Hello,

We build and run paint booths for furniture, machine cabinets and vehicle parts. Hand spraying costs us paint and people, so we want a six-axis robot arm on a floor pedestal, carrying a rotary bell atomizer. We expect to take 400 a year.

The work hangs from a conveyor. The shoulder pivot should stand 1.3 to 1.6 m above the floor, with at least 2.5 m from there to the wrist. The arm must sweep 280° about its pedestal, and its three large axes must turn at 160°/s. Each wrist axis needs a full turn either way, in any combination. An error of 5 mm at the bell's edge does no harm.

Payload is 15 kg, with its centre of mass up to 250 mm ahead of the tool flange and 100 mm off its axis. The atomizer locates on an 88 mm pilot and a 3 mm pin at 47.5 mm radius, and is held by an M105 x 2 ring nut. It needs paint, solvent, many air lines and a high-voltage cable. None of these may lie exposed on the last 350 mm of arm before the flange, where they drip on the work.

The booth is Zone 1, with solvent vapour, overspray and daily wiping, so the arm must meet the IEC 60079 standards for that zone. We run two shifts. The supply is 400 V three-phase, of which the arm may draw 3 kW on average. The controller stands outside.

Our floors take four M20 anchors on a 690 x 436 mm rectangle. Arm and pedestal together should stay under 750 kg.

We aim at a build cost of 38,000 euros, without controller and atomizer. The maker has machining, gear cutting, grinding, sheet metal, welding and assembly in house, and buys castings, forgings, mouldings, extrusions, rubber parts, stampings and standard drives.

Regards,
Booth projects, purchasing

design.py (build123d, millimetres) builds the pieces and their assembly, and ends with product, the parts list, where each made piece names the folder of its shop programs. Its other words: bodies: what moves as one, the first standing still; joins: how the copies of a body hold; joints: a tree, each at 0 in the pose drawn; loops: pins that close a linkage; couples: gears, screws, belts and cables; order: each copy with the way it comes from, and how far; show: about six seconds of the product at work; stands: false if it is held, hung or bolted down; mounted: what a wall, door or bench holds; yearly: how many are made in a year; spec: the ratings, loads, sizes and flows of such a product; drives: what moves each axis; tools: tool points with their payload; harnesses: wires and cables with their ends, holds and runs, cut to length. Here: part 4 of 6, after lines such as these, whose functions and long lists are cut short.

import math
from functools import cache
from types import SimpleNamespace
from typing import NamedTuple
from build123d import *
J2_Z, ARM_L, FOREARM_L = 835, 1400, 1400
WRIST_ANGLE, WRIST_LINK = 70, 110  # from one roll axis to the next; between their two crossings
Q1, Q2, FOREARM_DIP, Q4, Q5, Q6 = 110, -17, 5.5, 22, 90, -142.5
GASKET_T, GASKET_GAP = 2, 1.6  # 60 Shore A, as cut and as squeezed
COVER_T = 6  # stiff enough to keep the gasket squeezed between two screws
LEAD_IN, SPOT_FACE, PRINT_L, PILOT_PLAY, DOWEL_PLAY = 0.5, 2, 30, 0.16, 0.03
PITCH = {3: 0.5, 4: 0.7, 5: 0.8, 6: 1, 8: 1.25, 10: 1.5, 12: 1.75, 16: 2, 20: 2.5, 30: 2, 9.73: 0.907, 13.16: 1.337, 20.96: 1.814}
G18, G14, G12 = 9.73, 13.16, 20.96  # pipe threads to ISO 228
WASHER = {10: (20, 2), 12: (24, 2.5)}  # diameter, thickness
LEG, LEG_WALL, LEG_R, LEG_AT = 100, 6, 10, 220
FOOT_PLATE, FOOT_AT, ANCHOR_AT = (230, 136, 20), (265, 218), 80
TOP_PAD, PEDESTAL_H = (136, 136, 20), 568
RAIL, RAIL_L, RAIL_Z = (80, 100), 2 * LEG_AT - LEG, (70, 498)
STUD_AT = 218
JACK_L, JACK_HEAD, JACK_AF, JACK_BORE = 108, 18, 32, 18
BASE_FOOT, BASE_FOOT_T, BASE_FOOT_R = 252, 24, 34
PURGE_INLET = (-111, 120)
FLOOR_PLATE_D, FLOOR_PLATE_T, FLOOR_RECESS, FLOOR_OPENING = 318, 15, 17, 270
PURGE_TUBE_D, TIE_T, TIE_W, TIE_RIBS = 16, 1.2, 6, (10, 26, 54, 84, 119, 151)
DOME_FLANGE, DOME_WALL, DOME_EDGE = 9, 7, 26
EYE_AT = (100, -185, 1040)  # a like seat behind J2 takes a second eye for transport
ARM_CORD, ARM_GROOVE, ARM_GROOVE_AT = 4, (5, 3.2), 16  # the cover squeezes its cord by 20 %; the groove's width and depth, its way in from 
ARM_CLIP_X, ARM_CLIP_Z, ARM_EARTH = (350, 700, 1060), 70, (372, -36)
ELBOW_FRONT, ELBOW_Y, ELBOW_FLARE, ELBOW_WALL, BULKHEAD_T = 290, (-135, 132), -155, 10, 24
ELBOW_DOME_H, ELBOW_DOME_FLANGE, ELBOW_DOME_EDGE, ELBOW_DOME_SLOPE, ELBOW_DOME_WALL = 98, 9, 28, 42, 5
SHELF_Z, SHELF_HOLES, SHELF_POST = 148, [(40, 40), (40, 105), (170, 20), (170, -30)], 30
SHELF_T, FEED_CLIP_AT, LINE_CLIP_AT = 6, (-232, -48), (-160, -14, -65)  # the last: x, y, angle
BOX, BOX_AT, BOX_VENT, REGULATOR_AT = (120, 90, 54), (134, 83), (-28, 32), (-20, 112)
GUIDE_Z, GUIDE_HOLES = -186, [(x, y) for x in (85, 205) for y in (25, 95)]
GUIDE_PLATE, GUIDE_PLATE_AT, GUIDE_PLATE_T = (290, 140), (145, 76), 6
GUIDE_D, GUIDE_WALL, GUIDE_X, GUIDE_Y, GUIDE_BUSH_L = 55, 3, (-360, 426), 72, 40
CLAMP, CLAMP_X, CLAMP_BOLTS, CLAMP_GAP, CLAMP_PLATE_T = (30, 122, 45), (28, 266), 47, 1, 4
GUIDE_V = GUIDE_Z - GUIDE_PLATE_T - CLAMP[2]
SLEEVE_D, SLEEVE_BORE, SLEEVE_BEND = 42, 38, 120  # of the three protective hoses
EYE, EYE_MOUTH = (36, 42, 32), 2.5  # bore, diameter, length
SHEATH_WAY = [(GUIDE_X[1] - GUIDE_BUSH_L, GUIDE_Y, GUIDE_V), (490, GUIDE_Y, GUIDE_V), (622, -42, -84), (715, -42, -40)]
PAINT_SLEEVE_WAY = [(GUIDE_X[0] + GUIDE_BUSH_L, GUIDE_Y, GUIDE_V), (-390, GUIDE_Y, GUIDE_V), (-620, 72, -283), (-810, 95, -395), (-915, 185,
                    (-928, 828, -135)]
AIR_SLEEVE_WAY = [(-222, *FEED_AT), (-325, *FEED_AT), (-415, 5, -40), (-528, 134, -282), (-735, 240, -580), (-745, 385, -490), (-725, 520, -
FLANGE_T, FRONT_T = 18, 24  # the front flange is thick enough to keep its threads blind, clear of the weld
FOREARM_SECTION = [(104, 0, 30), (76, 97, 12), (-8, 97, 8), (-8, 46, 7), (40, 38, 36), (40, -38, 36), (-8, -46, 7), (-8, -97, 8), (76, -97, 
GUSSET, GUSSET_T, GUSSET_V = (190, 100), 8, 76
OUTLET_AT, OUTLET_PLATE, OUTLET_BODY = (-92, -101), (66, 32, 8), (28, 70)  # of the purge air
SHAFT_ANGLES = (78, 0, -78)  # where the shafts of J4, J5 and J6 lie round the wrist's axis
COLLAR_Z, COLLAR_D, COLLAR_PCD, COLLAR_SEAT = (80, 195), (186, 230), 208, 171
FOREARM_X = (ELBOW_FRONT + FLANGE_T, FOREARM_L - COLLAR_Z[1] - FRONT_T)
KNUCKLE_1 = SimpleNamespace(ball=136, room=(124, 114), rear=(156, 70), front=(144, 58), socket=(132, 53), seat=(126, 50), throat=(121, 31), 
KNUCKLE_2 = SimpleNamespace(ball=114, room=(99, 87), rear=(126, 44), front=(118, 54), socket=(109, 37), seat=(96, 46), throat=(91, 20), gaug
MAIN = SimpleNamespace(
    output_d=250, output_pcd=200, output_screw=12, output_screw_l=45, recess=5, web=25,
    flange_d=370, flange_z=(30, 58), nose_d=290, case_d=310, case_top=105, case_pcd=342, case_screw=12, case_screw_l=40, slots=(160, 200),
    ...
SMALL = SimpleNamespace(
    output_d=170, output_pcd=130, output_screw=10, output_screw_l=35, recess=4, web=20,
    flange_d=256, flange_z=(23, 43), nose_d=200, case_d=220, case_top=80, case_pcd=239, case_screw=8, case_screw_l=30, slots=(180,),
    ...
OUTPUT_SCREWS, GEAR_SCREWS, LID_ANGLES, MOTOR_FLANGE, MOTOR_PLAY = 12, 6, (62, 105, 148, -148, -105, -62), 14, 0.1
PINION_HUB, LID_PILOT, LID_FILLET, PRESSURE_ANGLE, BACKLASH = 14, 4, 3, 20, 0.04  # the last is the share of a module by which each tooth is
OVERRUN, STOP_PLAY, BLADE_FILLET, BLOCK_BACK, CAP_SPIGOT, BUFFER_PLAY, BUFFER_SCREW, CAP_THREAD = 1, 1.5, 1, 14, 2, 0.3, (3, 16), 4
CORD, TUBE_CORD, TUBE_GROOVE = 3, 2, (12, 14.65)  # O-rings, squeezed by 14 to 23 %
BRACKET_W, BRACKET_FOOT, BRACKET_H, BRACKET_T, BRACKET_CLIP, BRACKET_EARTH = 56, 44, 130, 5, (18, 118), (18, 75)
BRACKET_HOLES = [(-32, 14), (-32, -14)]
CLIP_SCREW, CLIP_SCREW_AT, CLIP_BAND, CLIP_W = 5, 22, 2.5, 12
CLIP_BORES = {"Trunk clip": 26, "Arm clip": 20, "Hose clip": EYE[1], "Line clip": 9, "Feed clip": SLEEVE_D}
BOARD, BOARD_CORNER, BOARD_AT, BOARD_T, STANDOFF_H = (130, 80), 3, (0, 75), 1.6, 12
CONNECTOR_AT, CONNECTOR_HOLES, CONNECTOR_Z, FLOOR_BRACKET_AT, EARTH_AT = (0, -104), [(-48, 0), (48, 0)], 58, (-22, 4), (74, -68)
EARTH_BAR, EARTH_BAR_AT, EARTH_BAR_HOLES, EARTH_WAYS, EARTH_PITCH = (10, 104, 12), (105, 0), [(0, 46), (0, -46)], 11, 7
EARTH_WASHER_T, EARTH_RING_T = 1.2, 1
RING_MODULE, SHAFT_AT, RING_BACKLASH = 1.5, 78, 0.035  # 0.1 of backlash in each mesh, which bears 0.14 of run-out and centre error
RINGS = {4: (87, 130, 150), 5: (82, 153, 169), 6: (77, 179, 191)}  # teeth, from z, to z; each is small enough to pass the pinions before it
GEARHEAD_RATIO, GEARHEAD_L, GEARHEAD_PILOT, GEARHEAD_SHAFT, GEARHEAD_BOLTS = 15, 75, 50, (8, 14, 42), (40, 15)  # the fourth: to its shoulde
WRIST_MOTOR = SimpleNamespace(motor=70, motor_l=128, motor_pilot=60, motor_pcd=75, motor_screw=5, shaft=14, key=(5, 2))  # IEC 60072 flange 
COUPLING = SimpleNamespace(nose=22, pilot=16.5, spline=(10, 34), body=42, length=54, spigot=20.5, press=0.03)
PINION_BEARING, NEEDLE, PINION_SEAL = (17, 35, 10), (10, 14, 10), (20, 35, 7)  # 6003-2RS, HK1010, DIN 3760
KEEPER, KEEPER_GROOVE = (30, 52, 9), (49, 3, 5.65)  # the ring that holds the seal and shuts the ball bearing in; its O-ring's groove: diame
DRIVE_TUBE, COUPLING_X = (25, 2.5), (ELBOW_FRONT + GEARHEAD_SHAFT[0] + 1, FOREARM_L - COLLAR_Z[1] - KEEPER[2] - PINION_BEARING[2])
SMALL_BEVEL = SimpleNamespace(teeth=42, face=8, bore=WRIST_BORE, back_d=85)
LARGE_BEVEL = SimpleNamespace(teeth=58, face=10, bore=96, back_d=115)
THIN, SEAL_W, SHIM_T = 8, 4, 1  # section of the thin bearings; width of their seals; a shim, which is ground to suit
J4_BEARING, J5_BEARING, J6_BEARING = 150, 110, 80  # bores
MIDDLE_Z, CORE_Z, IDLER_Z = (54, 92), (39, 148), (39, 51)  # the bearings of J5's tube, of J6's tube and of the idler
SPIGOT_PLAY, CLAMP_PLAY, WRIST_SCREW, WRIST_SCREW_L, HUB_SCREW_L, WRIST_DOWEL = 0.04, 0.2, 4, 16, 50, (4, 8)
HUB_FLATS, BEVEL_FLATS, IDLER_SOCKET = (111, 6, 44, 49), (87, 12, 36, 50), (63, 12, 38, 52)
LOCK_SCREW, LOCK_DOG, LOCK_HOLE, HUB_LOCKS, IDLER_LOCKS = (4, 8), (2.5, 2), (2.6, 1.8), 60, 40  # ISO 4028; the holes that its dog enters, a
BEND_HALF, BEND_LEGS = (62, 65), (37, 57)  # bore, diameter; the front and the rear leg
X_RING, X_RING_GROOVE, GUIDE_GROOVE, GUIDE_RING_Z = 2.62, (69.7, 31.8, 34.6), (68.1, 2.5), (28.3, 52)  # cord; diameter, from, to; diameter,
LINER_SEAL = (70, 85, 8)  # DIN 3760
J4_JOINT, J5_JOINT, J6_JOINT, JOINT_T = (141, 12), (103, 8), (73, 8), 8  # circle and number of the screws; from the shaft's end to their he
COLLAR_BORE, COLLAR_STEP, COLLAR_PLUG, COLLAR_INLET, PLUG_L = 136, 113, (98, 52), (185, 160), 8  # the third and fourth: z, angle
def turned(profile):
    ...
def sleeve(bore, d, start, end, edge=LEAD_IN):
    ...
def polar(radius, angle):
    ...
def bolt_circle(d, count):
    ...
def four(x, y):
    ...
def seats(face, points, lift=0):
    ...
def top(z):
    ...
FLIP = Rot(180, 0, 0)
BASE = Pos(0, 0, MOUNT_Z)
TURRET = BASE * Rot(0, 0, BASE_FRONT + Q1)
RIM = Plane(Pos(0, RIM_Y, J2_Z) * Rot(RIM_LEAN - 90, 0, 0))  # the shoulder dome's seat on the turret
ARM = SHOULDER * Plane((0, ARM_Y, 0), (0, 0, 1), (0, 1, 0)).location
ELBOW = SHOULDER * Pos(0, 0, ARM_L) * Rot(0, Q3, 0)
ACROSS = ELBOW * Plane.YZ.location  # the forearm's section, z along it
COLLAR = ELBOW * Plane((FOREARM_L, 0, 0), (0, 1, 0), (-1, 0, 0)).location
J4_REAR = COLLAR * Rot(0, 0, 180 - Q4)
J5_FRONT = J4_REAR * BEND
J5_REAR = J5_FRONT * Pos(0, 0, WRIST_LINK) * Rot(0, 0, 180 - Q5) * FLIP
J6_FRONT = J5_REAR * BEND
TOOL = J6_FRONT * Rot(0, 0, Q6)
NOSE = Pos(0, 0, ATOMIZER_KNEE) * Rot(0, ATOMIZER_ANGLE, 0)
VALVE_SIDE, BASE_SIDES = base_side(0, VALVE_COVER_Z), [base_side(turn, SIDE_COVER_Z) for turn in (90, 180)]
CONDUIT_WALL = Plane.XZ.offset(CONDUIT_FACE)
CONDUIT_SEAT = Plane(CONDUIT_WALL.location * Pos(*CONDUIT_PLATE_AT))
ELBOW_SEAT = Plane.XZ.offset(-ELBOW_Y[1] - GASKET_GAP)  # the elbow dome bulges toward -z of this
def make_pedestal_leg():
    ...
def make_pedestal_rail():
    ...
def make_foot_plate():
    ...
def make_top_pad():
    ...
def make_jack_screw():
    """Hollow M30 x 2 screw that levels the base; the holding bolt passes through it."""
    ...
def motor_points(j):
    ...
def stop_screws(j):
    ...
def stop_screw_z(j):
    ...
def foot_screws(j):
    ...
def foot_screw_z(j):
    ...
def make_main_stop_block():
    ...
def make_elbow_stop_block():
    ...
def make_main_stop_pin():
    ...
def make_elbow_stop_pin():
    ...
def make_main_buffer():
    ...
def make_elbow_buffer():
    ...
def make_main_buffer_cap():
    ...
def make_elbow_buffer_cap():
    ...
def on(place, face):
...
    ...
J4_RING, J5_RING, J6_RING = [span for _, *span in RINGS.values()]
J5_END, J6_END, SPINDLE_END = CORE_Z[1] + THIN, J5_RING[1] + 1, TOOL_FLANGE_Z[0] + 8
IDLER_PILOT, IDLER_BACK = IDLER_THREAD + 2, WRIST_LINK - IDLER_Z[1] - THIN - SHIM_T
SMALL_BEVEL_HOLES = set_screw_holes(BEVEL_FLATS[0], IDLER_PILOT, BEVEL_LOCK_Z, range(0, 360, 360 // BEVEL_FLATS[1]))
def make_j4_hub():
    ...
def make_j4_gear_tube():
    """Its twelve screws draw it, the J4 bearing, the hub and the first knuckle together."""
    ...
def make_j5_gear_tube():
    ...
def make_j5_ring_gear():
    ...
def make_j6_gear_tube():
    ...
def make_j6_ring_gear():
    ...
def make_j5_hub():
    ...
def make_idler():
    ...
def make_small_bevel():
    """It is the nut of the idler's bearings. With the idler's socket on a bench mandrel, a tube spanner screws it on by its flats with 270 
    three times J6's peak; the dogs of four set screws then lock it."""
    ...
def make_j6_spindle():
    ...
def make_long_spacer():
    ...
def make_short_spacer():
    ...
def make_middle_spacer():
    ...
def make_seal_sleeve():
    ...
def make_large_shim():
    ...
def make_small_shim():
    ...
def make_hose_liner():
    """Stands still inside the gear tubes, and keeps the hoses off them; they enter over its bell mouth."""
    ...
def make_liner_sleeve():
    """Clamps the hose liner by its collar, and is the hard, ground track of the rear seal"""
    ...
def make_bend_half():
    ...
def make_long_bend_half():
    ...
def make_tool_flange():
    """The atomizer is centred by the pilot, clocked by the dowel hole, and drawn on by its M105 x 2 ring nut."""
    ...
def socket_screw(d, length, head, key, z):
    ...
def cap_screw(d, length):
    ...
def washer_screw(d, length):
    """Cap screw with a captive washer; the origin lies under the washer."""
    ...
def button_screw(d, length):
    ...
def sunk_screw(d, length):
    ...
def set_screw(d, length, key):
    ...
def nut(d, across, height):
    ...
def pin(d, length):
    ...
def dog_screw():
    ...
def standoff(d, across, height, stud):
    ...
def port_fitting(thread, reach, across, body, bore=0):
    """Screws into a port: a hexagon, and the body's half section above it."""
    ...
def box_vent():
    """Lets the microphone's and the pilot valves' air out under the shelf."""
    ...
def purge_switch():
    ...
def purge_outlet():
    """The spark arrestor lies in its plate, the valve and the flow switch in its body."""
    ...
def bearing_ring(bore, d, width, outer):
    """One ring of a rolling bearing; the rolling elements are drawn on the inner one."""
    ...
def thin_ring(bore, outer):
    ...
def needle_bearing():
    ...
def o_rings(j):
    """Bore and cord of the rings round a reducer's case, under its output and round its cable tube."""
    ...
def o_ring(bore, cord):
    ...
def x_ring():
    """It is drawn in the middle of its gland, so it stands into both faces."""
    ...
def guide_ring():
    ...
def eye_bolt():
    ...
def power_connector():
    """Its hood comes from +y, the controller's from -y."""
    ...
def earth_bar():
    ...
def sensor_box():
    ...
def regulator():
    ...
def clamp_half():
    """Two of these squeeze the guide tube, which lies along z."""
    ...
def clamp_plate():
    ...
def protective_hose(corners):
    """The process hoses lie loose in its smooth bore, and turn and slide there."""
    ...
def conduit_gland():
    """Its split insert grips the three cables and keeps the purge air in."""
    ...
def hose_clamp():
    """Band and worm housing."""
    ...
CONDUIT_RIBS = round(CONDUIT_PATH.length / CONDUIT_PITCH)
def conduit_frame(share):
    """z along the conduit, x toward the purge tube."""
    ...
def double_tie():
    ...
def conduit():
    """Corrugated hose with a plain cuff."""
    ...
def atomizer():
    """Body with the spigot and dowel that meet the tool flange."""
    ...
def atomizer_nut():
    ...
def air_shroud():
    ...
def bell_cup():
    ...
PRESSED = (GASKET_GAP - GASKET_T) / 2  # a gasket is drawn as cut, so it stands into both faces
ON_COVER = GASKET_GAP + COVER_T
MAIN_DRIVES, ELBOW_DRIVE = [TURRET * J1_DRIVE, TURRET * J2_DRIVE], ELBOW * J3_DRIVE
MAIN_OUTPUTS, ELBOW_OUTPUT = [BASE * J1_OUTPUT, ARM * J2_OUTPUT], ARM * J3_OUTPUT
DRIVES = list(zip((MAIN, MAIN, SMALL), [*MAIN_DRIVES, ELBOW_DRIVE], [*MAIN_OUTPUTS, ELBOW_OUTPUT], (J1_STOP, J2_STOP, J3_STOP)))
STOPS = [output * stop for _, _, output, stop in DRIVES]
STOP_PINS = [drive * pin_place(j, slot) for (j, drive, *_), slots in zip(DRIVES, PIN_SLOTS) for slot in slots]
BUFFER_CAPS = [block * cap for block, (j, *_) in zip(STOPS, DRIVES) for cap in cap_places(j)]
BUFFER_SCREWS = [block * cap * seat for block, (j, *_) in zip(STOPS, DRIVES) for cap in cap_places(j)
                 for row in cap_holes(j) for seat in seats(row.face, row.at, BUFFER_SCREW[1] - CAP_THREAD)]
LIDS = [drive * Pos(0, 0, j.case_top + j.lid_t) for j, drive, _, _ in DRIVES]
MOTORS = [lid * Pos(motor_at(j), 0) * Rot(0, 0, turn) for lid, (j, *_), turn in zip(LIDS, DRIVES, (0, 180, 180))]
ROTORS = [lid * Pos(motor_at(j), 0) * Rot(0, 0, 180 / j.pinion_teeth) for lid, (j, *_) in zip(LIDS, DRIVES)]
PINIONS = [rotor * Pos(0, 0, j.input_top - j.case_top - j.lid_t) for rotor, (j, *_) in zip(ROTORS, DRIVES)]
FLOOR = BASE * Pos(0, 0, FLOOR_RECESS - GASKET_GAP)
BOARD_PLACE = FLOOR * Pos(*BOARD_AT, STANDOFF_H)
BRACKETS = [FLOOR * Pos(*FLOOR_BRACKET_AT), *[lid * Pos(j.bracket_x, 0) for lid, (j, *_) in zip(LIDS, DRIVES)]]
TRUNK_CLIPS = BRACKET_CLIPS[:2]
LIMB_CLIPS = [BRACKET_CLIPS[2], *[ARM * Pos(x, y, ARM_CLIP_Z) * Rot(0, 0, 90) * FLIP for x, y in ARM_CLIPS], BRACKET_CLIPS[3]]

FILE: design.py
HOSE_CLIPS = [ELBOW * Pos(x, u, FOREARM_SECTION[1][1]) * Rot(0, 0, turn) for x, u, turn in HOSE_CLIPS_AT]
BRACKET_BACKS = [bracket * Plane.YZ.offset(-BRACKET_T).location for bracket in BRACKETS]
PURGE_OUTLET = ACROSS * Pos(*OUTLET_AT, FOREARM_X[0])
EARTHS = [place * FLIP for place in (BRACKET_BACKS[1] * Pos(*BRACKET_EARTH), ARM * Pos(*ARM_EARTH, ARM_CLIP_Z) * Rot(0, 0, 55), BRACKET_BACKS[3] * Pos(*BRACKET_EARTH))]
TIES = [conduit_frame(rib / CONDUIT_RIBS) for rib in TIE_RIBS]
VALVE_PLACE, SIDES = on(BASE, VALVE_SIDE), [on(BASE, side) for side in BASE_SIDES]
CONDUIT_PLACE = on(BASE, CONDUIT_SEAT)
INLET = BASE * CONDUIT_WALL.location * Pos(*PURGE_INLET)
PURGE_SWITCH = VALVE_PLACE.location * Pos(*VALVE_PORTS[G14], GASKET_GAP) * FLIP
RELIEF_VALVE = VALVE_PLACE.location * Pos(*VALVE_PORTS[G12], ON_COVER)
AIR_COUPLINGS = seats(CONDUIT_PLACE, CONDUIT_PORTS, ON_COVER)
BEHIND_COVER, BULKHEAD_THREAD = Pos(0, 0, -COVER_T) * FLIP, COVER_T + 5
ACCESS = [on(TURRET, seat) for seat in ACCESS_SEATS]
SHELF_TOP = ELBOW * Pos(0, 0, SHELF_Z + SHELF_POST + SHELF_T)
BLOCK_PLACE = SHELF_TOP * BLOCK_ON_SHELF * BLOCK_FOOT.location.inverse()
FEED_CLIP = SHELF_TOP * Pos(*FEED_CLIP_AT) * Rot(0, 0, 90)
EYES = [clip * Plane.XZ.location * Pos(clip_centre(EYE[1])) for clip in HOSE_CLIPS]
LINE_CLIP = SHELF_TOP * Pos(*LINE_CLIP_AT[:2]) * Rot(0, 0, LINE_CLIP_AT[2])
CLIP_PLACES = [*TRUNK_CLIPS, *LIMB_CLIPS, *HOSE_CLIPS, LINE_CLIP, FEED_CLIP]
GUIDE = ACROSS * Pos(GUIDE_Y, GUIDE_V)
IDLER_TURN = 180 - Q5 + Q6 - 180 / SMALL_BEVEL.teeth  # in each mesh a tooth stands in a gap
TUBE_TURNS = [0, 180 / LARGE_BEVEL.teeth - (180 - Q5), 180 / SMALL_BEVEL.teeth - IDLER_TURN]
GEAR_TUBES = [J4_REAR * Rot(0, 0, turn) for turn in TUBE_TURNS]
HUB_PLACE, IDLER_PLACE = J5_FRONT * Rot(0, 0, 180 - Q5), J5_FRONT * Rot(0, 0, IDLER_TURN)
SMALL_BEVELS = [GEAR_TUBES[2], IDLER_PLACE, IDLER_PLACE * Pos(0, 0, WRIST_LINK) * FLIP, TOOL]
END_JOINTS = [(GEAR_TUBES[1], J5_JOINT, J5_END), (GEAR_TUBES[2], J6_JOINT, J6_END), (TOOL, J6_JOINT, SPINDLE_END)]
WRIST_DOWELS = [place * Pos(x, y, z - WRIST_DOWEL[1] / 2) for place, joint, z in (*END_JOINTS, (J4_REAR, J4_JOINT, HUB_END), (J4_REAR, J4_JOINT, KNUCKLE_1.rear[1]))
                for x, y in joint_dowels(joint)]
LOCK_OUT = LOCK_SCREW[1] - LOCK_HOLE[1] - 0.02  # from a pilot to the head of a set screw
KNUCKLE_LOCKS = [J5_REAR * row.face.offset((KNUCKLE_2.socket[0] - SPIGOT_PLAY - KNUCKLE_2.rear[0]) / 2 + LOCK_OUT).location for row in SECOND_KNUCKLE_HOLES]
BEVEL_LOCKS = [SMALL_BEVELS[2] * row.face.offset((IDLER_PILOT - BEVEL_FLATS[0]) / 2 + LOCK_OUT).location for row in SMALL_BEVEL_HOLES[::3]]
GUIDE_RINGS = [place * Pos(0, 0, z + 0.05) for z, places in zip(GUIDE_RING_Z, (SMALL_BEVELS, SMALL_BEVELS[::2])) for place in places]
WRIST_PLUGS = [place * row.face.offset(-2.5).location
               for place, rows in ((COLLAR, COLLAR_PORTS), (J4_REAR, knuckle_ports(KNUCKLE_1)), (J5_REAR, knuckle_ports(KNUCKLE_2))) for row in rows]
PINION_SHAFTS = [COLLAR * Pos(*polar(SHAFT_AT, -a)) * Rot(0, 0, 180 + 180 / pinion_teeth(axis) - a - (a + 180 - Q4 + turn) * wrist_ratio(axis))
                 for axis, a, turn in zip(RINGS, SHAFT_ANGLES, TUBE_TURNS)]
PINION_BEARINGS = [shaft * Pos(0, 0, PINION_SEAT[0]) for shaft in PINION_SHAFTS]
KEEPERS = [shaft * Pos(0, 0, COLLAR_Z[1]) for shaft in PINION_SHAFTS]
COUPLINGS = [shaft * Pos(0, 0, FOREARM_L - x) * turn for shaft in PINION_SHAFTS for x, turn in zip(COUPLING_X, (FLIP, Location()))]
GEARHEAD_SHAFTS = [shaft * Pos(0, 0, FOREARM_L - ELBOW_FRONT) for shaft in PINION_SHAFTS]
GEARHEADS = [ACROSS * Pos(u, v, ELBOW_FRONT) * FLIP * Rot(0, 0, turn) for (u, v), turn in zip(SHAFTS, GEARHEAD_TURNS)]
WRIST_MOTORS = [ACROSS * Pos(u, v, ELBOW_FRONT - GEARHEAD_L) * FLIP * Rot(0, 0, -90) for u, v in SHAFTS]
RETAINER_PLACES = {4: COLLAR * Pos(0, 0, COLLAR_Z[0]) * FLIP, 5: J5_FRONT * Pos(0, 0, KNUCKLE_1.front[1]), 6: J6_FRONT * Pos(0, 0, KNUCKLE_2.front[1])}
SEAL_PLACES = {axis: place * Pos(0, 0, RETAINERS[axis][2]) * FLIP for axis, place in RETAINER_PLACES.items()}
MIDDLE_BEARINGS = [J4_REAR * Pos(0, 0, z) for z in MIDDLE_Z]
INNER_BEARINGS = [place * Pos(0, 0, z) for place, pair in ((J4_REAR, CORE_Z), (J5_FRONT, IDLER_Z)) for z in pair]

def round_of(places, points, z, flip=False):
    """Places for the screws of a pattern, on each of several like frames."""
    return [place * Pos(x, y, z) * (FLIP if flip else Location()) for place in places for x, y in points]


def copies(piece, places):
    return [place * piece for place in places]


if __name__ == "__main__":
    assembly = Compound(children=[
        *copies(make_foot_plate(), [Pos(x, y) * Rot(0, 0, 180 * (x < 0)) for x, y in four(*FOOT_AT)]),  # Foot plate
        *copies(make_pedestal_leg(), [Pos(x, y, FOOT_PLATE[2]) * Rot(0, 0, 90) for x, y in four(LEG_AT, LEG_AT)]),  # Pedestal leg
        *copies(make_pedestal_rail(), [Rot(0, 0, turn) * Pos(LEG_AT, 0, z) * Rot(90, 0, 0) for z in RAIL_Z for turn in (0, 90, 180, 270)]),  # Pedestal rail
        *copies(make_top_pad(), [Pos(x, y, PEDESTAL_H - TOP_PAD[2]) for x, y in four(STUD_AT, STUD_AT)]),  # Top pad
        *copies(turned([(0, -75), (20, -75), (20, 0, 1.5), (0, 0)]), seats(top(75), four(FOOT_AT[0] + ANCHOR_AT, FOOT_AT[1]))),  # Anchor stud
        *copies(disc(37, 21, 3), seats(top(FOOT_PLATE[2]), four(FOOT_AT[0] + ANCHOR_AT, FOOT_AT[1]))),  # Anchor washer
        *copies(nut(20, 30, 18), seats(top(FOOT_PLATE[2] + 3), four(FOOT_AT[0] + ANCHOR_AT, FOOT_AT[1]))),  # Anchor nut
        *copies(make_jack_screw(), seats(top(PEDESTAL_H), four(STUD_AT, STUD_AT))),  # Jack screw
        *copies(nut(30, 41, 15), round_of([BASE], four(STUD_AT, STUD_AT), BASE_FOOT_T)),  # Jack nut
        *copies(cap_screw(16, 130), seats(top(PEDESTAL_H + JACK_L), four(STUD_AT, STUD_AT))),  # Holding bolt

        BASE * make_base(),  # Base-1
        *copies(make_side_gasket(), [side.offset(PRESSED).location for side in SIDES]),  # Side gasket
        *copies(make_side_cover(), [side.offset(GASKET_GAP).location for side in SIDES]),  # Side cover
        *copies(cap_screw(6, 16), [seat for side in SIDES for seat in seats(side, SIDE_SCREWS, ON_COVER)]),  # Side cover screw
        VALVE_PLACE.offset(PRESSED).location * make_valve_gasket(),  # Valve gasket-1
        VALVE_PLACE.offset(GASKET_GAP).location * make_valve_cover(),  # Valve cover-1
        *copies(button_screw(6, 16), seats(VALVE_PLACE, VALVE_SCREWS, ON_COVER)),  # Valve cover screw
        RELIEF_VALVE * port_fitting(G12, BULKHEAD_THREAD, 27, [(34, 6), (34, 16, 2)]),  # Relief valve-1
        RELIEF_VALVE * BEHIND_COVER * nut(G12, 27, 5),  # Valve nut-1
        PURGE_SWITCH * purge_switch(),  # Purge switch-1
        CONDUIT_PLACE.offset(PRESSED).location * make_conduit_gasket(),  # Conduit gasket-1
        CONDUIT_PLACE.offset(GASKET_GAP).location * make_conduit_plate(),  # Conduit plate-1
        *copies(button_screw(6, 16), seats(CONDUIT_PLACE, CONDUIT_SCREWS, ON_COVER)),  # Conduit plate screw
        *copies(port_fitting(G14, BULKHEAD_THREAD, 22, [(20, 6), (20, 30, 1), (12, 30), (12, 22)]), AIR_COUPLINGS),  # Air coupling
        *copies(nut(G14, 17, 4), [place * BEHIND_COVER for place in (*AIR_COUPLINGS, PURGE_SWITCH)]),  # Fitting nut
        CONDUIT_PLACE.offset(ON_COVER).location * conduit_gland(),  # Conduit gland-1
        CONDUIT_PLACE.offset(GASKET_GAP - 7).location * nut(GLAND_THREAD, 70, 7),  # Gland nut-1
        Location() * conduit(),  # Conduit-1
        CONDUIT_PLACE.offset(ON_COVER + 24).location * hose_clamp(),  # Conduit clamp-1
        INLET * port_fitting(G14, 22, 24, [(22, 6), (22, 36, 2)], 8),  # Purge inlet-1
        FLOOR * Pos(0, 0, PRESSED) * make_floor_gasket(),  # Floor gasket-1
        FLOOR * Pos(0, 0, -FLOOR_PLATE_T) * make_floor_plate(),  # Floor plate-1
        *copies(sunk_screw(6, 25), round_of([FLOOR], FLOOR_SCREWS, -FLOOR_PLATE_T, True)),  # Floor plate screw
        *copies(standoff(3, 5.5, STANDOFF_H, 6), round_of([FLOOR * Pos(*BOARD_AT)], BOARD_HOLES, 0)),  # Board standoff
        BOARD_PLACE * make_junction_board(),  # Junction board-1
        *copies(cap_screw(3, 6), round_of([BOARD_PLACE], BOARD_HOLES, BOARD_T)),  # Board screw
        FLOOR * Pos(*CONNECTOR_AT) * power_connector(),  # Power connector-1
        *copies(cap_screw(6, 12), round_of([FLOOR * Pos(*CONNECTOR_AT)], CONNECTOR_HOLES, 5)),  # Connector screw
        FLOOR * Pos(*EARTH_AT, 12) * turned([(0, -20), (6, -20), (6, 0, 0.6), (0, 0)]),  # Earth stud-1
        FLOOR * Pos(*EARTH_AT) * disc(11, 6.4, EARTH_WASHER_T),  # Earth lock washer-1
        FLOOR * Pos(*EARTH_AT, EARTH_WASHER_T + EARTH_RING_T) * nut(6, 10, 5.2),  # Earth nut-1
        FLOOR * Pos(*EARTH_BAR_AT) * earth_bar(),  # Earth bar-1
        *copies(cap_screw(5, 20), round_of([FLOOR * Pos(*EARTH_BAR_AT)], EARTH_BAR_HOLES, EARTH_BAR[2])),  # Earth bar screw
        *copies(disc(10, 5.3, EARTH_WASHER_T), EARTHS),  # Bonding washer
        *copies(button_screw(CLIP_SCREW, 8), [place * Pos(0, 0, EARTH_WASHER_T + EARTH_RING_T) for place in EARTHS]),  # Earth screw

        *copies(reducer_case(MAIN), MAIN_DRIVES),  # Main reducer case
        *copies(reducer_output(MAIN), MAIN_OUTPUTS),  # Main reducer output
        *copies(reducer_input(MAIN), MAIN_DRIVES),  # Main reducer input
        *copies(o_ring(*o_rings(MAIN)["case"]), [drive * Pos(0, 0, MAIN.flange_z[1] + 10) for drive in MAIN_DRIVES]),  # Main case O ring
        *copies(o_ring(*o_rings(MAIN)["output"]), [output * Pos(0, 0, 1.15) for output in MAIN_OUTPUTS]),  # Main output O ring
        *copies(o_ring(*o_rings(MAIN)["tube"]), [output * Pos(0, 0, sum(TUBE_GROOVE) / 2) for output in MAIN_OUTPUTS]),  # Main tube O ring
        *copies(make_main_stop_pin(), STOP_PINS[:-1]),  # Main stop pin
        *copies(cap_screw(*MAIN.foot_screw), round_of(STOP_PINS[:-1], foot_screws(MAIN), foot_screw_z(MAIN))),  # Main pin screw
        *copies(make_main_stop_block(), STOPS[:-1]),  # Main stop block
        *copies(cap_screw(*MAIN.stop_screw), round_of(STOPS[:-1], stop_screws(MAIN), stop_screw_z(MAIN))),  # Main stop screw
        *copies(make_main_buffer(), [cap * FLIP for cap in BUFFER_CAPS[:4:2]]),  # Main buffer
        *copies(make_main_buffer_cap(), BUFFER_CAPS[:4]),  # Main buffer cap
        *copies(cap_screw(MAIN.case_screw, MAIN.case_screw_l), round_of(MAIN_DRIVES, case_points(MAIN), case_screw_z(MAIN), True)),  # Main case screw
        *copies(washer_screw(MAIN.output_screw, MAIN.output_screw_l), round_of(MAIN_OUTPUTS, bolt_circle(MAIN.output_pcd, OUTPUT_SCREWS), -MAIN.web, True)),  # Main output screw
        *copies(make_main_cable_tube(), MAIN_OUTPUTS),  # Main cable tube
        *copies(make_main_centre_gear(), [drive * Pos(0, 0, MAIN.input_top) for drive in MAIN_DRIVES]),  # Main centre gear
        *copies(make_main_gear_case(), [drive * Pos(0, 0, MAIN.case_top) for drive in MAIN_DRIVES]),  # Main gear case
        *copies(lip_seal(MAIN.tube[1], *MAIN.seal), [drive * Pos(0, 0, MAIN.case_top + MAIN.pocket + MAIN.seal[1]) * FLIP for drive in MAIN_DRIVES]),  # Main tube seal
        *copies(cap_screw(MAIN.lid_screw, MAIN.lid_screw_l), round_of(LIDS[:2], lid_points(MAIN), 0)),  # Main gear case screw
        *copies(servo_case(MAIN), MOTORS[:2]),  # Main motor
        *copies(servo_rotor(MAIN), ROTORS[:2]),  # Main rotor
        *copies(make_main_pinion(), PINIONS[:2]),  # Main pinion
        *copies(cap_screw(MAIN.motor_screw, 30), round_of(MOTORS[:2], motor_points(MAIN), MOTOR_FLANGE)),  # Main motor screw

        ELBOW_DRIVE * reducer_case(SMALL),  # Elbow reducer case-1
        ELBOW_OUTPUT * reducer_output(SMALL),  # Elbow reducer output-1
        ELBOW_DRIVE * reducer_input(SMALL),  # Elbow reducer input-1
        ELBOW_DRIVE * Pos(0, 0, SMALL.flange_z[1] + 10) * o_ring(*o_rings(SMALL)["case"]),  # Elbow case O ring-1
        ELBOW_OUTPUT * Pos(0, 0, 1.15) * o_ring(*o_rings(SMALL)["output"]),  # Elbow output O ring-1
        ELBOW_OUTPUT * Pos(0, 0, sum(TUBE_GROOVE) / 2) * o_ring(*o_rings(SMALL)["tube"]),  # Elbow tube O ring-1
        STOP_PINS[-1] * make_elbow_stop_pin(),  # Elbow stop pin-1
        *copies(cap_screw(*SMALL.foot_screw), round_of(STOP_PINS[-1:], foot_screws(SMALL), foot_screw_z(SMALL))),  # Elbow pin screw
        STOPS[-1] * make_elbow_stop_block(),  # Elbow stop block-1
        *copies(cap_screw(*SMALL.stop_screw), round_of(STOPS[-1:], stop_screws(SMALL), stop_screw_z(SMALL))),  # Elbow stop screw
        BUFFER_CAPS[4] * FLIP * make_elbow_buffer(),  # Elbow buffer-1
        *copies(make_elbow_buffer_cap(), BUFFER_CAPS[4:]),  # Elbow buffer cap
        *copies(cap_screw(SMALL.case_screw, SMALL.case_screw_l), round_of([ELBOW_DRIVE], case_points(SMALL), case_screw_z(SMALL), True)),  # Elbow case screw
        *copies(washer_screw(SMALL.output_screw, SMALL.output_screw_l), round_of([ELBOW_OUTPUT], bolt_circle(SMALL.output_pcd, OUTPUT_SCREWS), -SMALL.web, True)),  # Elbow output screw
        ELBOW_OUTPUT * make_elbow_cable_tube(),  # Elbow cable tube-1
        ELBOW_DRIVE * Pos(0, 0, SMALL.input_top) * make_elbow_centre_gear(),  # Elbow centre gear-1
        ELBOW_DRIVE * Pos(0, 0, SMALL.case_top) * make_elbow_gear_case(),  # Elbow gear case-1
        ELBOW_DRIVE * Pos(0, 0, SMALL.case_top + SMALL.pocket + SMALL.seal[1]) * FLIP * lip_seal(SMALL.tube[1], *SMALL.seal),  # Elbow tube seal-1
        *copies(cap_screw(SMALL.lid_screw, SMALL.lid_screw_l), round_of(LIDS[2:], lid_points(SMALL), 0)),  # Elbow gear case screw
        MOTORS[2] * servo_case(SMALL),  # Elbow motor-1
        ROTORS[2] * servo_rotor(SMALL),  # Elbow rotor-1
        PINIONS[2] * make_elbow_pinion(),  # Elbow pinion-1
        *copies(cap_screw(SMALL.motor_screw, 25), round_of(MOTORS[2:], motor_points(SMALL), MOTOR_FLANGE)),  # Elbow motor screw

        *copies(cap_screw(6, 20), [seat for j, drive, *_ in DRIVES for seat in round_of([drive], bolt_circle(j.gear_pcd, GEAR_SCREWS), j.input_top + 10)]),  # Centre gear screw
        *copies(set_screw(6, 6, 3), [p * Pos(0, -j.shaft / 2 - 5.99, j.face + PINION_HUB / 2) * Rot(90, 0, 0) for p, (j, *_) in zip(PINIONS, DRIVES)]),  # Pinion set screw
        *copies(cap_screw(*BUFFER_SCREW), BUFFER_SCREWS),  # Buffer screw
        *copies(port_fitting(G18, 7, 12, [(5, 6), (5, 11), (7, 12), (7, 16, 1.5)]), [lid * Pos(*grease_points(j)[0]) for lid, (j, *_) in zip(LIDS, DRIVES)]),  # Grease nipple
        *copies(socket_screw(G18, 8, [(G18, 0), (14, 0), (14, 3, LEAD_IN)], 5, 3), [lid * Pos(*grease_points(j)[1]) for lid, (j, *_) in zip(LIDS, DRIVES)]),  # Grease plug
        *copies(make_cable_bracket(), BRACKETS),  # Cable bracket
        *copies(cap_screw(6, 12), round_of(BRACKETS, BRACKET_HOLES, BRACKET_T)),  # Bracket screw
        *copies(cable_clip(CLIP_BORES["Trunk clip"]), TRUNK_CLIPS),  # Trunk clip
        *copies(cable_clip(CLIP_BORES["Arm clip"]), LIMB_CLIPS),  # Arm clip
        *copies(cable_clip(CLIP_BORES["Hose clip"]), HOSE_CLIPS),  # Hose clip
        *copies(make_hose_eye(), EYES),  # Hose eye
        LINE_CLIP * cable_clip(CLIP_BORES["Line clip"]),  # Line clip-1
        FEED_CLIP * cable_clip(CLIP_BORES["Feed clip"]),  # Feed clip-1
        *copies(double_tie(), TIES),  # Double tie
        *copies(button_screw(CLIP_SCREW, 8), [clip * Pos(0, 0, CLIP_BAND) for clip in CLIP_PLACES]),  # Clip screw

        TURRET * make_turret(),  # Turret-1
        TURRET * RIM.offset(PRESSED).location * make_shoulder_gasket(),  # Shoulder gasket-1
        TURRET * RIM.offset(GASKET_GAP).location * make_shoulder_dome(),  # Shoulder dome-1
        *copies(cap_screw(6, 18), seats(on(TURRET, RIM), DOME_SCREWS, GASKET_GAP + DOME_FLANGE - SPOT_FACE)),  # Shoulder dome screw
        *copies(make_access_gasket(), [seat.offset(PRESSED).location for seat in ACCESS]),  # Access gasket
        *copies(make_access_plate(), [seat.offset(GASKET_GAP).location for seat in ACCESS]),  # Access plate
        *copies(button_screw(6, 16), [place for seat in ACCESS for place in seats(seat, ACCESS_SCREWS, ON_COVER)]),  # Access plate screw
        TURRET * Pos(*EYE_AT) * eye_bolt(),  # Lifting eye-1
        TURRET * TEST_SEAT.location * port_fitting(G18, 7, 13, [(8, 6), (8, 14, 1)]),  # Test point-1

        ARM * make_lower_arm(),  # Lower arm-1
        ARM * arm_cord(),  # Arm cord-1
        ARM * Pos(0, 0, -COVER_T) * make_arm_cover(),  # Arm cover-1
        *copies(button_screw(6, 16), round_of([ARM], arm_cover_screws(), -COVER_T, True)),  # Arm cover screw

        ELBOW * make_elbow_housing(),  # Elbow housing-1
        ELBOW * ELBOW_SEAT.offset(PRESSED).location * make_elbow_gasket(),  # Elbow gasket-1
        ELBOW * ELBOW_SEAT.location * make_elbow_dome(),  # Elbow dome-1
        *copies(cap_screw(5, 16), round_of([ELBOW * ELBOW_SEAT.location], ELBOW_SCREWS, SPOT_FACE - ELBOW_DOME_FLANGE, True)),  # Elbow dome screw
        *copies(standoff(6, 13, SHELF_POST, 9), round_of([ELBOW], SHELF_HOLES, SHELF_Z)),  # Shelf post
        SHELF_TOP * Pos(0, 0, -SHELF_T) * make_shelf(),  # Shelf-1
        *copies(button_screw(6, 16), round_of([SHELF_TOP], SHELF_HOLES, 0) + round_of([SHELF_TOP], moved(BOX_SCREWS, BOX_AT) + [REGULATOR_AT], -SHELF_T, True)),  # Shelf screw
        SHELF_TOP * Pos(*BOX_AT) * sensor_box(),  # Speed sensor box-1
        SHELF_TOP * Pos(*REGULATOR_AT) * regulator(),  # Air regulator-1
        BLOCK_PLACE * make_tube_block(),  # Tube block-1
        *copies(cap_screw(6, 16), round_of([SHELF_TOP * BLOCK_ON_SHELF], BLOCK_SCREWS, SHELF_T)),  # Block screw
        SHELF_TOP * Pos(*BOX_AT) * Pos(*BOX_VENT) * FLIP * box_vent(),  # Box vent-1
        ELBOW * Pos(0, 0, GUIDE_Z - GUIDE_PLATE_T) * make_guide_plate(),  # Guide plate-1
        *copies(button_screw(8, 20), round_of([ELBOW], GUIDE_HOLES, GUIDE_Z - GUIDE_PLATE_T, True)),  # Guide plate screw
        *copies(clamp_half(), [GUIDE * Pos(0, 0, x - CLAMP[0] / 2) * Rot(0, 0, turn) for turn in (0, 180) for x in CLAMP_X]),  # Clamp half
        GUIDE * Pos(0, 0, GUIDE_X[0]) * make_guide_tube(),  # Guide tube-1
        *copies(turned(sleeve(SLEEVE_D - 1, GUIDE_D - 2 * GUIDE_WALL, 0, GUIDE_BUSH_L, 1)), [GUIDE * Pos(0, 0, x) for x in (GUIDE_X[0], GUIDE_X[1] - GUIDE_BUSH_L)]),  # Guide bush
        ELBOW * protective_hose(SHEATH_WAY),  # Hose sheath-1
        ELBOW * protective_hose(PAINT_SLEEVE_WAY),  # Paint sleeve-1
        ELBOW * protective_hose(AIR_SLEEVE_WAY),  # Air sleeve-1
        *copies(clamp_plate(), [GUIDE * Pos(0, -CLAMP[2], x) * Rot(90, 0, 0) for x in CLAMP_X]),  # Clamp plate
        *copies(cap_screw(6, 100), round_of([ELBOW], guide_bolts(), GUIDE_V - CLAMP[2] - CLAMP_PLATE_T, True)),  # Clamp screw

        ACROSS * Pos(0, 0, FOREARM_X[0]) * make_forearm_tube(),  # Forearm tube-1
        ACROSS * Pos(0, 0, ELBOW_FRONT) * make_rear_flange(),  # Rear flange-1
        ACROSS * Pos(0, 0, FOREARM_X[1]) * make_front_flange(),  # Front flange-1
        *copies(make_gusset(), [ELBOW * Pos(FOREARM_X[0], FOREARM_SECTION[2][0], v + GUSSET_T / 2) * FLIP for v in (GUSSET_V, -GUSSET_V)]),  # Gusset
        *copies(cap_screw(8, 25), round_of([ACROSS], FOREARM_SCREWS, FOREARM_X[0] - 8)),  # Forearm screw
        *copies(pin(*FOREARM_DOWEL), round_of([ACROSS], FOREARM_DOWELS, ELBOW_FRONT - FOREARM_DOWEL[1] / 2)),  # Forearm dowel
        *copies(button_screw(CLIP_SCREW, 6), seats(on(ACROSS * Pos(0, 0, FOREARM_X[0]), LANDS), LAND_SCREWS)),  # Land screw
        PURGE_OUTLET * purge_outlet(),  # Purge outlet-1
        *copies(cap_screw(4, 16), round_of([PURGE_OUTLET], OUTLET_SCREWS, OUTLET_PLATE[2])),  # Outlet screw
        *copies(gearhead_case(), GEARHEADS),  # Gearhead case
        *copies(gearhead_output(), GEARHEAD_SHAFTS),  # Gearhead output
        *copies(gearhead_input(), [motor * Pos(0, 0, -GEARHEAD_L) for motor in WRIST_MOTORS]),  # Gearhead input
        *copies(cap_screw(5, 20), round_of(GEARHEADS, GEARHEAD_HOLES, 10)),  # Gearhead screw
        *copies(servo_case(WRIST_MOTOR), WRIST_MOTORS),  # Wrist motor
        *copies(servo_rotor(WRIST_MOTOR), WRIST_MOTORS),  # Wrist rotor
        *copies(cap_screw(5, 25), round_of(WRIST_MOTORS, motor_points(WRIST_MOTOR), MOTOR_FLANGE)),  # Wrist motor screw
        *copies(make_drive_shaft(), [place * Pos(0, 0, COUPLING.body) for place in COUPLINGS[::2]]),  # Drive shaft
        *copies(make_shaft_coupling(), COUPLINGS),  # Shaft coupling
        PINION_SHAFTS[0] * make_j4_pinion_shaft(),  # J4 pinion shaft-1
        PINION_SHAFTS[1] * make_j5_pinion_shaft(),  # J5 pinion shaft-1
        PINION_SHAFTS[2] * make_j6_pinion_shaft(),  # J6 pinion shaft-1
        *copies(bearing_ring(*PINION_BEARING, True), PINION_BEARINGS),  # Pinion bearing outer
        *copies(bearing_ring(*PINION_BEARING, False), PINION_BEARINGS),  # Pinion bearing inner
        *copies(make_bearing_keeper(), KEEPERS),  # Bearing keeper
        *copies(lip_seal(*PINION_SEAL), [place * Pos(0, 0, PINION_SEAL[2]) * FLIP for place in KEEPERS]),  # Pinion seal
        *copies(o_ring(KEEPER_GROOVE[0], TUBE_CORD), [place * Pos(0, 0, sum(KEEPER_GROOVE[1:]) / 2) for place in KEEPERS]),  # Keeper O ring

        *copies(needle_bearing(), [shaft * Pos(0, 0, pinion_floor(axis) - NEEDLE[2] - 0.3) for axis, shaft in zip(RINGS, PINION_SHAFTS)]),  # Needle bearing
        ACROSS * Pos(0, 0, FOREARM_X[1]) * make_hose_liner(),  # Hose liner-1
        ACROSS * Pos(0, 0, FOREARM_X[1]) * make_liner_sleeve(),  # Liner sleeve-1
        *copies(button_screw(5, 10), round_of([ACROSS], LINER_SCREWS, FOREARM_X[1] + FRONT_T)),  # Liner screw

        COLLAR * make_wrist_collar(),  # Wrist collar-1
        *copies(pin(*COLLAR_DOWEL), round_of([ACROSS], COLLAR_DOWELS, FOREARM_X[1] + FRONT_T - COLLAR_DOWEL[1] / 2)),  # Collar dowel
        *copies(cap_screw(8, 40), round_of([COLLAR], COLLAR_HOLES[0].at, COLLAR_SEAT, True)),  # Collar screw
        GEAR_TUBES[0] * make_j4_hub(),  # J4 hub-1
        GEAR_TUBES[0] * make_j4_gear_tube(),  # J4 gear tube-1
        *copies(cap_screw(WRIST_SCREW, HUB_SCREW_L), round_of([J4_REAR], bolt_circle(*J4_JOINT), HUB_HEADS)),  # Hub screw
        GEAR_TUBES[1] * make_j5_gear_tube(),  # J5 gear tube-1
        GEAR_TUBES[1] * make_j5_ring_gear(),  # J5 ring gear-1
        GEAR_TUBES[2] * make_j6_gear_tube(),  # J6 gear tube-1
        GEAR_TUBES[2] * make_j6_ring_gear(),  # J6 ring gear-1
        *copies(cap_screw(WRIST_SCREW, WRIST_SCREW_L), [seat for place, joint, z in END_JOINTS for seat in round_of([place], bolt_circle(*joint), z + JOINT_T)]),  # Flange screw
        *copies(pin(*WRIST_DOWEL), WRIST_DOWELS),  # Wrist dowel
        COLLAR * Pos(0, 0, COLLAR_Z[0]) * thin_ring(J4_BEARING, True),  # J4 bearing outer-1
        COLLAR * Pos(0, 0, COLLAR_Z[0]) * thin_ring(J4_BEARING, False),  # J4 bearing inner-1
        J5_FRONT * Pos(0, 0, KNUCKLE_1.seat[1]) * thin_ring(J5_BEARING, True),  # J5 bearing outer-1
        J5_FRONT * Pos(0, 0, KNUCKLE_1.seat[1]) * thin_ring(J5_BEARING, False),  # J5 bearing inner-1
        J6_FRONT * Pos(0, 0, KNUCKLE_2.seat[1]) * thin_ring(J6_BEARING, True),  # J6 bearing outer-1
        J6_FRONT * Pos(0, 0, KNUCKLE_2.seat[1]) * thin_ring(J6_BEARING, False),  # J6 bearing inner-1
        *copies(thin_ring(J5_BEARING, True), MIDDLE_BEARINGS),  # Middle bearing outer
        *copies(thin_ring(J5_BEARING, False), MIDDLE_BEARINGS),  # Middle bearing inner
        *copies(thin_ring(J6_BEARING, True), INNER_BEARINGS),  # Core bearing outer
        *copies(thin_ring(J6_BEARING, False), INNER_BEARINGS),  # Core bearing inner
        *copies(make_middle_spacer(), [place * Pos(0, 0, THIN) for place in MIDDLE_BEARINGS]),  # Middle spacer
        J4_REAR * make_long_spacer(),  # Long spacer-1
        J5_FRONT * make_short_spacer(),  # Short spacer-1
        *copies(make_large_shim(), [place * FLIP for place in (MIDDLE_BEARINGS[0], J5_FRONT * Pos(0, 0, KNUCKLE_1.seat[1]))]),  # Large shim
        *copies(make_small_shim(), [place * FLIP for place in (*INNER_BEARINGS[::2], J5_FRONT * Pos(0, 0, WRIST_LINK - IDLER_BACK), J6_FRONT * Pos(0, 0, KNUCKLE_2.seat[1]))]),  # Small shim
        J4_REAR * make_first_knuckle(),  # First knuckle-1
        HUB_PLACE * make_j5_hub(),  # J5 hub-1
        HUB_PLACE * make_seal_sleeve(),  # Seal sleeve-1
        IDLER_PLACE * make_idler(),  # Idler-1
        SMALL_BEVELS[2] * make_small_bevel(),  # Small bevel-1
        *copies(dog_screw(), BEVEL_LOCKS),  # Bevel set screw
        J5_REAR * make_second_knuckle(),  # Second knuckle-1
        *copies(dog_screw(), KNUCKLE_LOCKS),  # Knuckle set screw
        TOOL * make_j6_spindle(),  # J6 spindle-1
        *copies(make_bend_half(), [J5_FRONT, J6_FRONT]),  # Bend half
        *copies(make_long_bend_half(), [J4_REAR, J5_REAR]),  # Long bend half
        *copies(x_ring(), [place * Pos(0, 0, sum(X_RING_GROOVE[1:]) / 2) for place in SMALL_BEVELS]),  # Bend seal
        *copies(guide_ring(), GUIDE_RINGS),  # Guide ring
        J4_REAR * Pos(0, 0, J6_RING[1] - LINER_SEAL[2]) * lip_seal(*LINER_SEAL),  # Liner seal-1
        *copies(set_screw(G18, PLUG_L, 5), WRIST_PLUGS),  # Wrist plug
        RETAINER_PLACES[4] * make_j4_retainer(),  # J4 retainer-1
        RETAINER_PLACES[5] * make_j5_retainer(),  # J5 retainer-1
        RETAINER_PLACES[6] * make_j6_retainer(),  # J6 retainer-1
        SEAL_PLACES[4] * lip_seal(J4_BEARING + 6, J4_BEARING + 2 * THIN, SEAL_W),  # J4 seal-1
        SEAL_PLACES[5] * lip_seal(J5_BEARING + 6, J5_BEARING + 2 * THIN, SEAL_W),  # J5 seal-1
        SEAL_PLACES[6] * lip_seal(J6_BEARING + 6, J6_BEARING + 2 * THIN, SEAL_W),  # J6 seal-1
        *copies(cap_screw(3, 8), [seat for axis, place in RETAINER_PLACES.items() for seat in round_of([place], retainer_points(RETAINERS[axis][0]), 3)]),  # Retainer screw
        TOOL * make_tool_flange(),  # Tool flange-1
        TOOL * atomizer(),  # Atomizer body-1
        TOOL * atomizer_nut(),  # Atomizer nut-1
        TOOL * NOSE * air_shroud(),  # Air shroud-1
        TOOL * NOSE * bell_cup(),  # Bell cup-1
    ])


# ================================================================ The product

def spot(place, x=0, y=0, z=0):
    return [round(v, 10) for v in (place * Pos(x, y, z)).position]


def way(place, x=0, y=0, z=1):
    return [round(v, 12) for v in (place * Pos(x, y, z)).position - place.position]


def each(name, last, first=1):
    return [f"{name}-{k}" for k in range(first, last + 1)]


def batch(name, count, k):
    return each(name, count * k, count * (k - 1) + 1)


def one(k, *names):
    return [f"{name}-{k}" for name in names]


def made(material, finish, *names):
    return {name: {"folder": name.lower().replace(" ", "_"), "material": material, "finish": finish} for name in names}


def unit(title, finish, material, grams, threads=(), **more):
    return {"bought": title, "finish": finish, "material": material, "grams": grams, **({"threads": list(threads)} if threads else {}), **more}


def thread(male, d, start, end, pitch=None):
    return {"male": male, "d": d, "pitch": pitch or PITCH[d], "from": [0, 0, start], "to": [0, 0, end]}


def tapped(rows):
    return [{"male": False, "d": row.d, "pitch": PITCH[row.d], "from": spot(seat), "to": spot(seat, z=-row.depth)} for row in rows for seat in seats(row.face, row.at)]


def rings(name, title, grams):
    return {f"{name} {ring}": unit(title, "ground steel", "bearing steel", grams / 2) for ring in ("outer", "inner")}


def drive_pieces(size, j, reducer, reducer_kg, motor, motor_kg, screw_g):
    return {f"{size} reducer case": unit(reducer, "blackened steel", "steel", 420 * reducer_kg, tapped(case_threads(j))),
            f"{size} reducer output": unit(reducer, "ground steel", "steel", 545 * reducer_kg, tapped(output_threads(j))),
            f"{size} reducer input": unit(reducer, "ground steel", "steel", 35 * reducer_kg, tapped(input_threads(j))),
            f"{size} motor": unit(motor, "black paint", "steel", 700 * motor_kg), f"{size} rotor": unit(motor, "ground steel", "steel", 300 * motor_kg),
            **{f"{size} {where} O ring": {"bought": f"ORING {bore}x{cord}", "material": "rubber FKM"} for where, (bore, cord) in o_rings(j).items()},
            f"{size} tube seal": unit(f"rotary shaft seal {j.tube[1]} x {j.seal[0]} x {j.seal[1]}, type A, FKM", "black rubber", "rubber FKM", round(0.6 * j.seal[0])),
            f"{size} stop screw": {"bought": "ISO4762 M{}x{}".format(*j.stop_screw)}, f"{size} pin screw": {"bought": "ISO4762 M{}x{}".format(*j.foot_screw)},
            f"{size} case screw": {"bought": f"ISO4762 M{j.case_screw}x{j.case_screw_l}"},
            f"{size} output screw": unit(f"socket cap screw M{j.output_screw} x {j.output_screw_l}, 12.9, with captive hardened washer", "blackened steel", "steel", screw_g,
                                         [thread(True, j.output_screw, WASHER[j.output_screw][1] - j.output_screw_l, 0)]),
            f"{size} gear case screw": {"bought": f"ISO4762 M{j.lid_screw}x{j.lid_screw_l}"}}


GEARHEAD = f"planetary gearbox, frame 64, {GEARHEAD_RATIO}:1, 44 N m, 70 N m peak, backlash 5 arcmin, with keyed hollow input and splined output JIS D 2001, 16 x 30 x 0.5"
WRIST_SERVO = "AC servo motor 400 V 750 W, 2 N m, 6 N m peak, to 5500 rpm, 2.5 A, with 24 V spring brake and absolute encoder"
BELL = "electrostatic rotary bell atomizer, 60 degree head, air motor 45000 rpm, 65 mm cup"
# Cap screws are of class 12.9, button and countersunk heads of 10.9. In the A356 castings, which are treated to T6, the reducers' screws are
# tightened to 50 kN (M12), 33 kN (M10) and 20 kN (M8). Every screw and the wrist's two fine threads take thread locker; pipe threads, and the
# screws that pass through the forearm's wall, take thread sealant. The forearm's flanges, the liner sleeve and the wrist's spigots and flanges
# take flange sealant.
STANDARD = {
    "ROD M20x75": ["Anchor stud"], "ISO7089 M20": ["Anchor washer"], "ISO4032 M20": ["Anchor nut"], "ISO4032 M6": ["Earth nut"], "ROD M6x20": ["Earth stud"],
    "ISO10642 M6x25": ["Floor plate screw"],
    "ISO7380 M5x6": ["Land screw"], "ISO7380 M5x8": ["Clip screw", "Earth screw"], "ISO7380 M5x10": ["Liner screw"], "ISO7380 M8x20": ["Guide plate screw"],
    "ISO4762 M6x16": ["Side cover screw", "Block screw"], "ISO7380 M6x16": ["Valve cover screw", "Conduit plate screw", "Access plate screw", "Arm cover screw", "Shelf screw"],
    "ISO4762 M3x6": ["Board screw"], "ISO4762 M3x8": ["Retainer screw"], "ISO4762 M3x16": ["Buffer screw"], "ISO4762 M4x16": ["Flange screw", "Outlet screw"],
    "ISO4762 M4x50": ["Hub screw"], "ISO4762 M5x16": ["Elbow dome screw"],
    "ISO4762 M5x20": ["Gearhead screw", "Earth bar screw"], "ISO4762 M5x25": ["Wrist motor screw"], "ISO4762 M6x12": ["Connector screw", "Bracket screw"],
    "ISO4762 M6x18": ["Shoulder dome screw"], "ISO4762 M6x20": ["Centre gear screw"], "ISO4762 M6x100": ["Clamp screw"],
    "ISO4762 M8x25": ["Elbow motor screw", "Forearm screw"], "ISO4762 M10x30": ["Main motor screw"],
    "ISO2338 4x8": ["Wrist dowel"], "ISO2338 8x24": ["Forearm dowel"],
    "ISO4026 M6x6": ["Pinion set screw"], "ISO2338 6x24": ["Collar dowel"]}
PIECES = {
    **made("mild steel S235", "black paint", "Foot plate", "Pedestal leg", "Pedestal rail", "Top pad"),
    **made("alloy steel 42CrMo4", "blackened steel", "Jack screw", "Main stop block", "Elbow stop block", "Main stop pin", "Elbow stop pin", "Main buffer cap", "Elbow buffer cap"),
    **made("cast iron", "#33363a paint", "Base"),
    **made("aluminium A356", "aluminium", "Turret", "Shoulder dome", "Lower arm", "Elbow housing", "Elbow dome", "Wrist collar", "First knuckle", "Second knuckle",
           "Main gear case", "Elbow gear case"),
    **made("aluminium 5052-H32", "aluminium", "Side cover", "Valve cover", "Conduit plate", "Floor plate", "Access plate", "Arm cover", "Shelf", "Guide plate"),
    **made("aluminium 6061-T6", "aluminium", "Rear flange", "Front flange", "Gusset", "Bearing keeper"),
    **made("aluminium 6061-T6", "black anodised aluminium", "J4 retainer", "J5 retainer", "J6 retainer"),
    **made("aluminium 6063-T6", "aluminium", "Forearm tube"),
    **made("rubber FKM", "black rubber", "Side gasket", "Valve gasket", "Conduit gasket", "Floor gasket", "Shoulder gasket", "Access gasket", "Elbow gasket"),
    **made("alloy steel 42CrMo4", "steel", "Main centre gear", "Elbow centre gear", "Main pinion", "Elbow pinion", "J4 gear tube", "J5 gear tube", "J6 gear tube",
           "J5 ring gear", "J6 ring gear", "J4 hub", "J5 hub", "Seal sleeve", "Idler", "Small bevel", "J6 spindle", "Shaft coupling", "Liner sleeve"),
    **made("structural steel S355", "steel", "Drive shaft"),
    **made("structural steel S355", "zinc steel", "Main buffer", "Elbow buffer"),
    **made("steel DC01", "steel", "Large shim", "Small shim"),
    **made("acetal (POM), static-dissipative", "white plastic", "Hose liner", "Tube block", "Hose eye"),
    **made("stainless steel 304", "chrome", "Bend half", "Long bend half"),
    **made("case-hardening steel 16MnCr5", "steel", "J4 pinion shaft", "J5 pinion shaft", "J6 pinion shaft"),
    **made("steel C45", "steel", "Main cable tube", "Elbow cable tube", "Long spacer", "Middle spacer", "Short spacer"),
    **made("mild steel S235", "zinc steel", "Cable bracket"),
    **made("stainless steel 303", "stainless steel", "Tool flange"),
    **made("acetal (POM), static-dissipative", "black plastic", "Guide tube"),
    **made("FR4", "green", "Junction board"),
    **{name: {"bought": size} for size, names in STANDARD.items() for name in names},
    "Holding bolt": {"bought": "ISO4762 M16x130", "finish": "blackened steel"}, "Collar screw": {"bought": "ISO4762 M8x40", "finish": "blackened steel"},
    **drive_pieces("Main", MAIN, f"hollow cycloidal reducer {MAIN.ratio}:1, 3000 N m, 7500 N m peak, with main bearings and seal, flange slotted to order", 54,
                   "AC servo motor 400 V 5 kW, 24 N m, 62 N m peak, to 4000 rpm, 14 A, with shaft seal, 24 V spring brake and absolute encoder", 21, 66),
    **drive_pieces("Elbow", SMALL, f"hollow cycloidal reducer {SMALL.ratio}:1, 980 N m, 2450 N m peak, with main bearings and seal, flange slotted to order", 19,
                   "AC servo motor 400 V 2.5 kW, 9.5 N m, 25 N m peak, to 3200 rpm, 6 A, with shaft seal, 24 V spring brake and absolute encoder", 9, 39),
    "Gearhead case": unit(GEARHEAD, "blackened steel", "steel", 850, tapped(GEARHEAD_THREADS)),
    "Gearhead output": unit(GEARHEAD, "ground steel", "steel", 400), "Gearhead input": unit(GEARHEAD, "ground steel", "steel", 150),
    "Wrist motor": unit(WRIST_SERVO, "black paint", "steel", 1900), "Wrist rotor": unit(WRIST_SERVO, "ground steel", "steel", 600),
    **rings("J4 bearing", "crossed roller bearing 150 x 166 x 8, 33 kN", 230), **rings("J5 bearing", "crossed roller bearing 110 x 126 x 8, 24 kN", 170),
    **rings("J6 bearing", "crossed roller bearing 80 x 96 x 8, 17 kN", 130), **rings("Middle bearing", "thin section bearing 110 x 126 x 8, four-point, 10 kN", 128),
    **rings("Core bearing", "thin section bearing 80 x 96 x 8, four-point, 7.6 kN", 94),
    "Needle bearing": unit("drawn cup needle bearing HK1010, 10 x 14 x 10", "bright steel", "bearing steel", 4.1),
    **rings("Pinion bearing", "sealed deep groove ball bearing 6003-2RS, 17 x 35 x 10, greased for life", 39),
    "Keeper O ring": {"bought": f"ORING {KEEPER_GROOVE[0]}x{TUBE_CORD}", "material": "rubber FKM"},
    **{name: unit("rotary shaft seal {} x {} x {}, type A, FKM".format(*size), "black rubber", "rubber FKM", grams)
       for name, size, grams in (("Liner seal", LINER_SEAL, 30), ("Pinion seal", PINION_SEAL, 9))},
    "Bend seal": unit(f"X-ring seal, size 146, FKM 80, for a turning shaft of {BEND_HALF[1]}", "black rubber", "rubber FKM", 2),
    "Guide ring": unit(f"scarf-cut guide ring, bronze-filled PTFE, for a shaft of {BEND_HALF[1]}", "#6b5636 plastic", "PTFE", 2.3, flexible=True),
    **{name: unit("socket set screw with dog point, DIN 915, M{} x {}, 45H".format(*LOCK_SCREW), "blackened steel", "steel", 0.5, [thread(True, LOCK_SCREW[0], LOCK_DOG[1] - LOCK_SCREW[1], 0)])
       for name in ("Bevel set screw", "Knuckle set screw")},
    **{f"J{axis} seal": unit(f"rotary shaft seal {bore + 6} x {bore + 2 * THIN} x {SEAL_W}, FKM, ordered to size", "black rubber", "rubber FKM", bore // 10) for axis, (bore, *_) in RETAINERS.items()},
    "Earth lock washer": unit("serrated lock washer DIN 6798 A 6.4", "zinc steel", "spring steel", 0.35),
    "Bonding washer": unit("serrated lock washer DIN 6798 A 5.3", "zinc steel", "spring steel", 0.3),
    "Jack nut": unit("thin lock nut M30 x 2", "blackened steel", "steel", 88, [thread(False, 30, 0, 15)]),
    "Lifting eye": unit("forged lifting eye with M16 stud, 700 kg", "zinc steel", "forged steel C15E", 273, [thread(True, 16, -27, 0)]),
    "Grease plug": unit("screw plug DIN908 G1/8, steel, hexagon socket 5", "zinc steel", "steel", 7, [thread(True, G18, -8, 0)]),
    "Wrist plug": unit("taper screw plug DIN906 R1/8, steel, hexagon socket 5", "zinc steel", "steel", 3.6, [thread(True, G18, -PLUG_L, 0)]),
    "Grease nipple": unit("grease nipple DIN 71412 A G1/8", "zinc steel", "steel", 9, [thread(True, G18, -7, 0)]),
    "Test point": unit("pressure test point G1/8", "brass", "brass", 14, [thread(True, G18, -7, 0)]),
    "Relief valve": unit("safety relief valve 2000 Pa with spark arrestor, G1/2 bulkhead with O-ring", "stainless steel", "stainless steel", 90, [thread(True, G12, -BULKHEAD_THREAD, 0)]),
    "Valve nut": unit("hex lock nut G1/2, 27 across flats, 5 high", "nickel", "brass", 12, [thread(False, G12, 0, 5)]),
    "Fitting nut": unit("hex lock nut G1/4, 17 across flats, 4 high", "nickel", "brass", 4, [thread(False, G14, 0, 4)]),
    "Purge switch": unit("differential pressure switch 50 Pa, Ex ia, G1/4 bulkhead with O-ring, 24 V 0.1 A, two M8 sockets, looped through", "stainless steel", "stainless steel", 110,
                         [thread(True, G14, -BULKHEAD_THREAD, 0)]),
    "Purge outlet": unit("purge vent: valve 500 Pa, spark arrestor and flow switch 200 l/min, Ex ia, 24 V 0.1 A, M8 socket", "stainless steel", "aluminium", 150),
    "Air coupling": unit("self-sealing air coupling, G1/4 bulkhead with O-ring", "nickel", "brass", 60, [thread(True, G14, -BULKHEAD_THREAD, 0)]),
    "Purge inlet": unit("push-in fitting G1/4, 16 mm tube, long thread", "nickel", "brass", 90, [thread(True, G14, -22, 0)]),
    "Box vent": unit("pneumatic silencer G1/8, sintered stainless steel", "stainless steel", "stainless steel", 18, [thread(True, G18, -6, 0)]),
    "Conduit gland": unit("cable gland M63 x 1.5 with O-ring, split insert for three cables and hose spigot 80", "aluminium", "aluminium", 420, [thread(True, GLAND_THREAD, -14, 0, 1.5)]),
    "Gland nut": unit("gland lock nut M63 x 1.5", "nickel", "brass", 60, [thread(False, GLAND_THREAD, 0, 7, 1.5)]),
    "Conduit": unit("corrugated conduit hose of static-dissipative PVC, 80 bore", "#a9a79b plastic", "PVC", 3300),
    "Conduit clamp": unit("worm-drive hose clip DIN 3017, 80 to 100, band 12", "stainless steel", "stainless steel", 36),
    "Double tie": unit("double-loop cable tie 6 x 450", "white plastic", "PA6", 3, flexible=True),
    "Arm cord": unit(f"round sealing cord {ARM_CORD}, FKM 60 Shore A, vulcanised endless", "black rubber", "rubber FKM", 91),
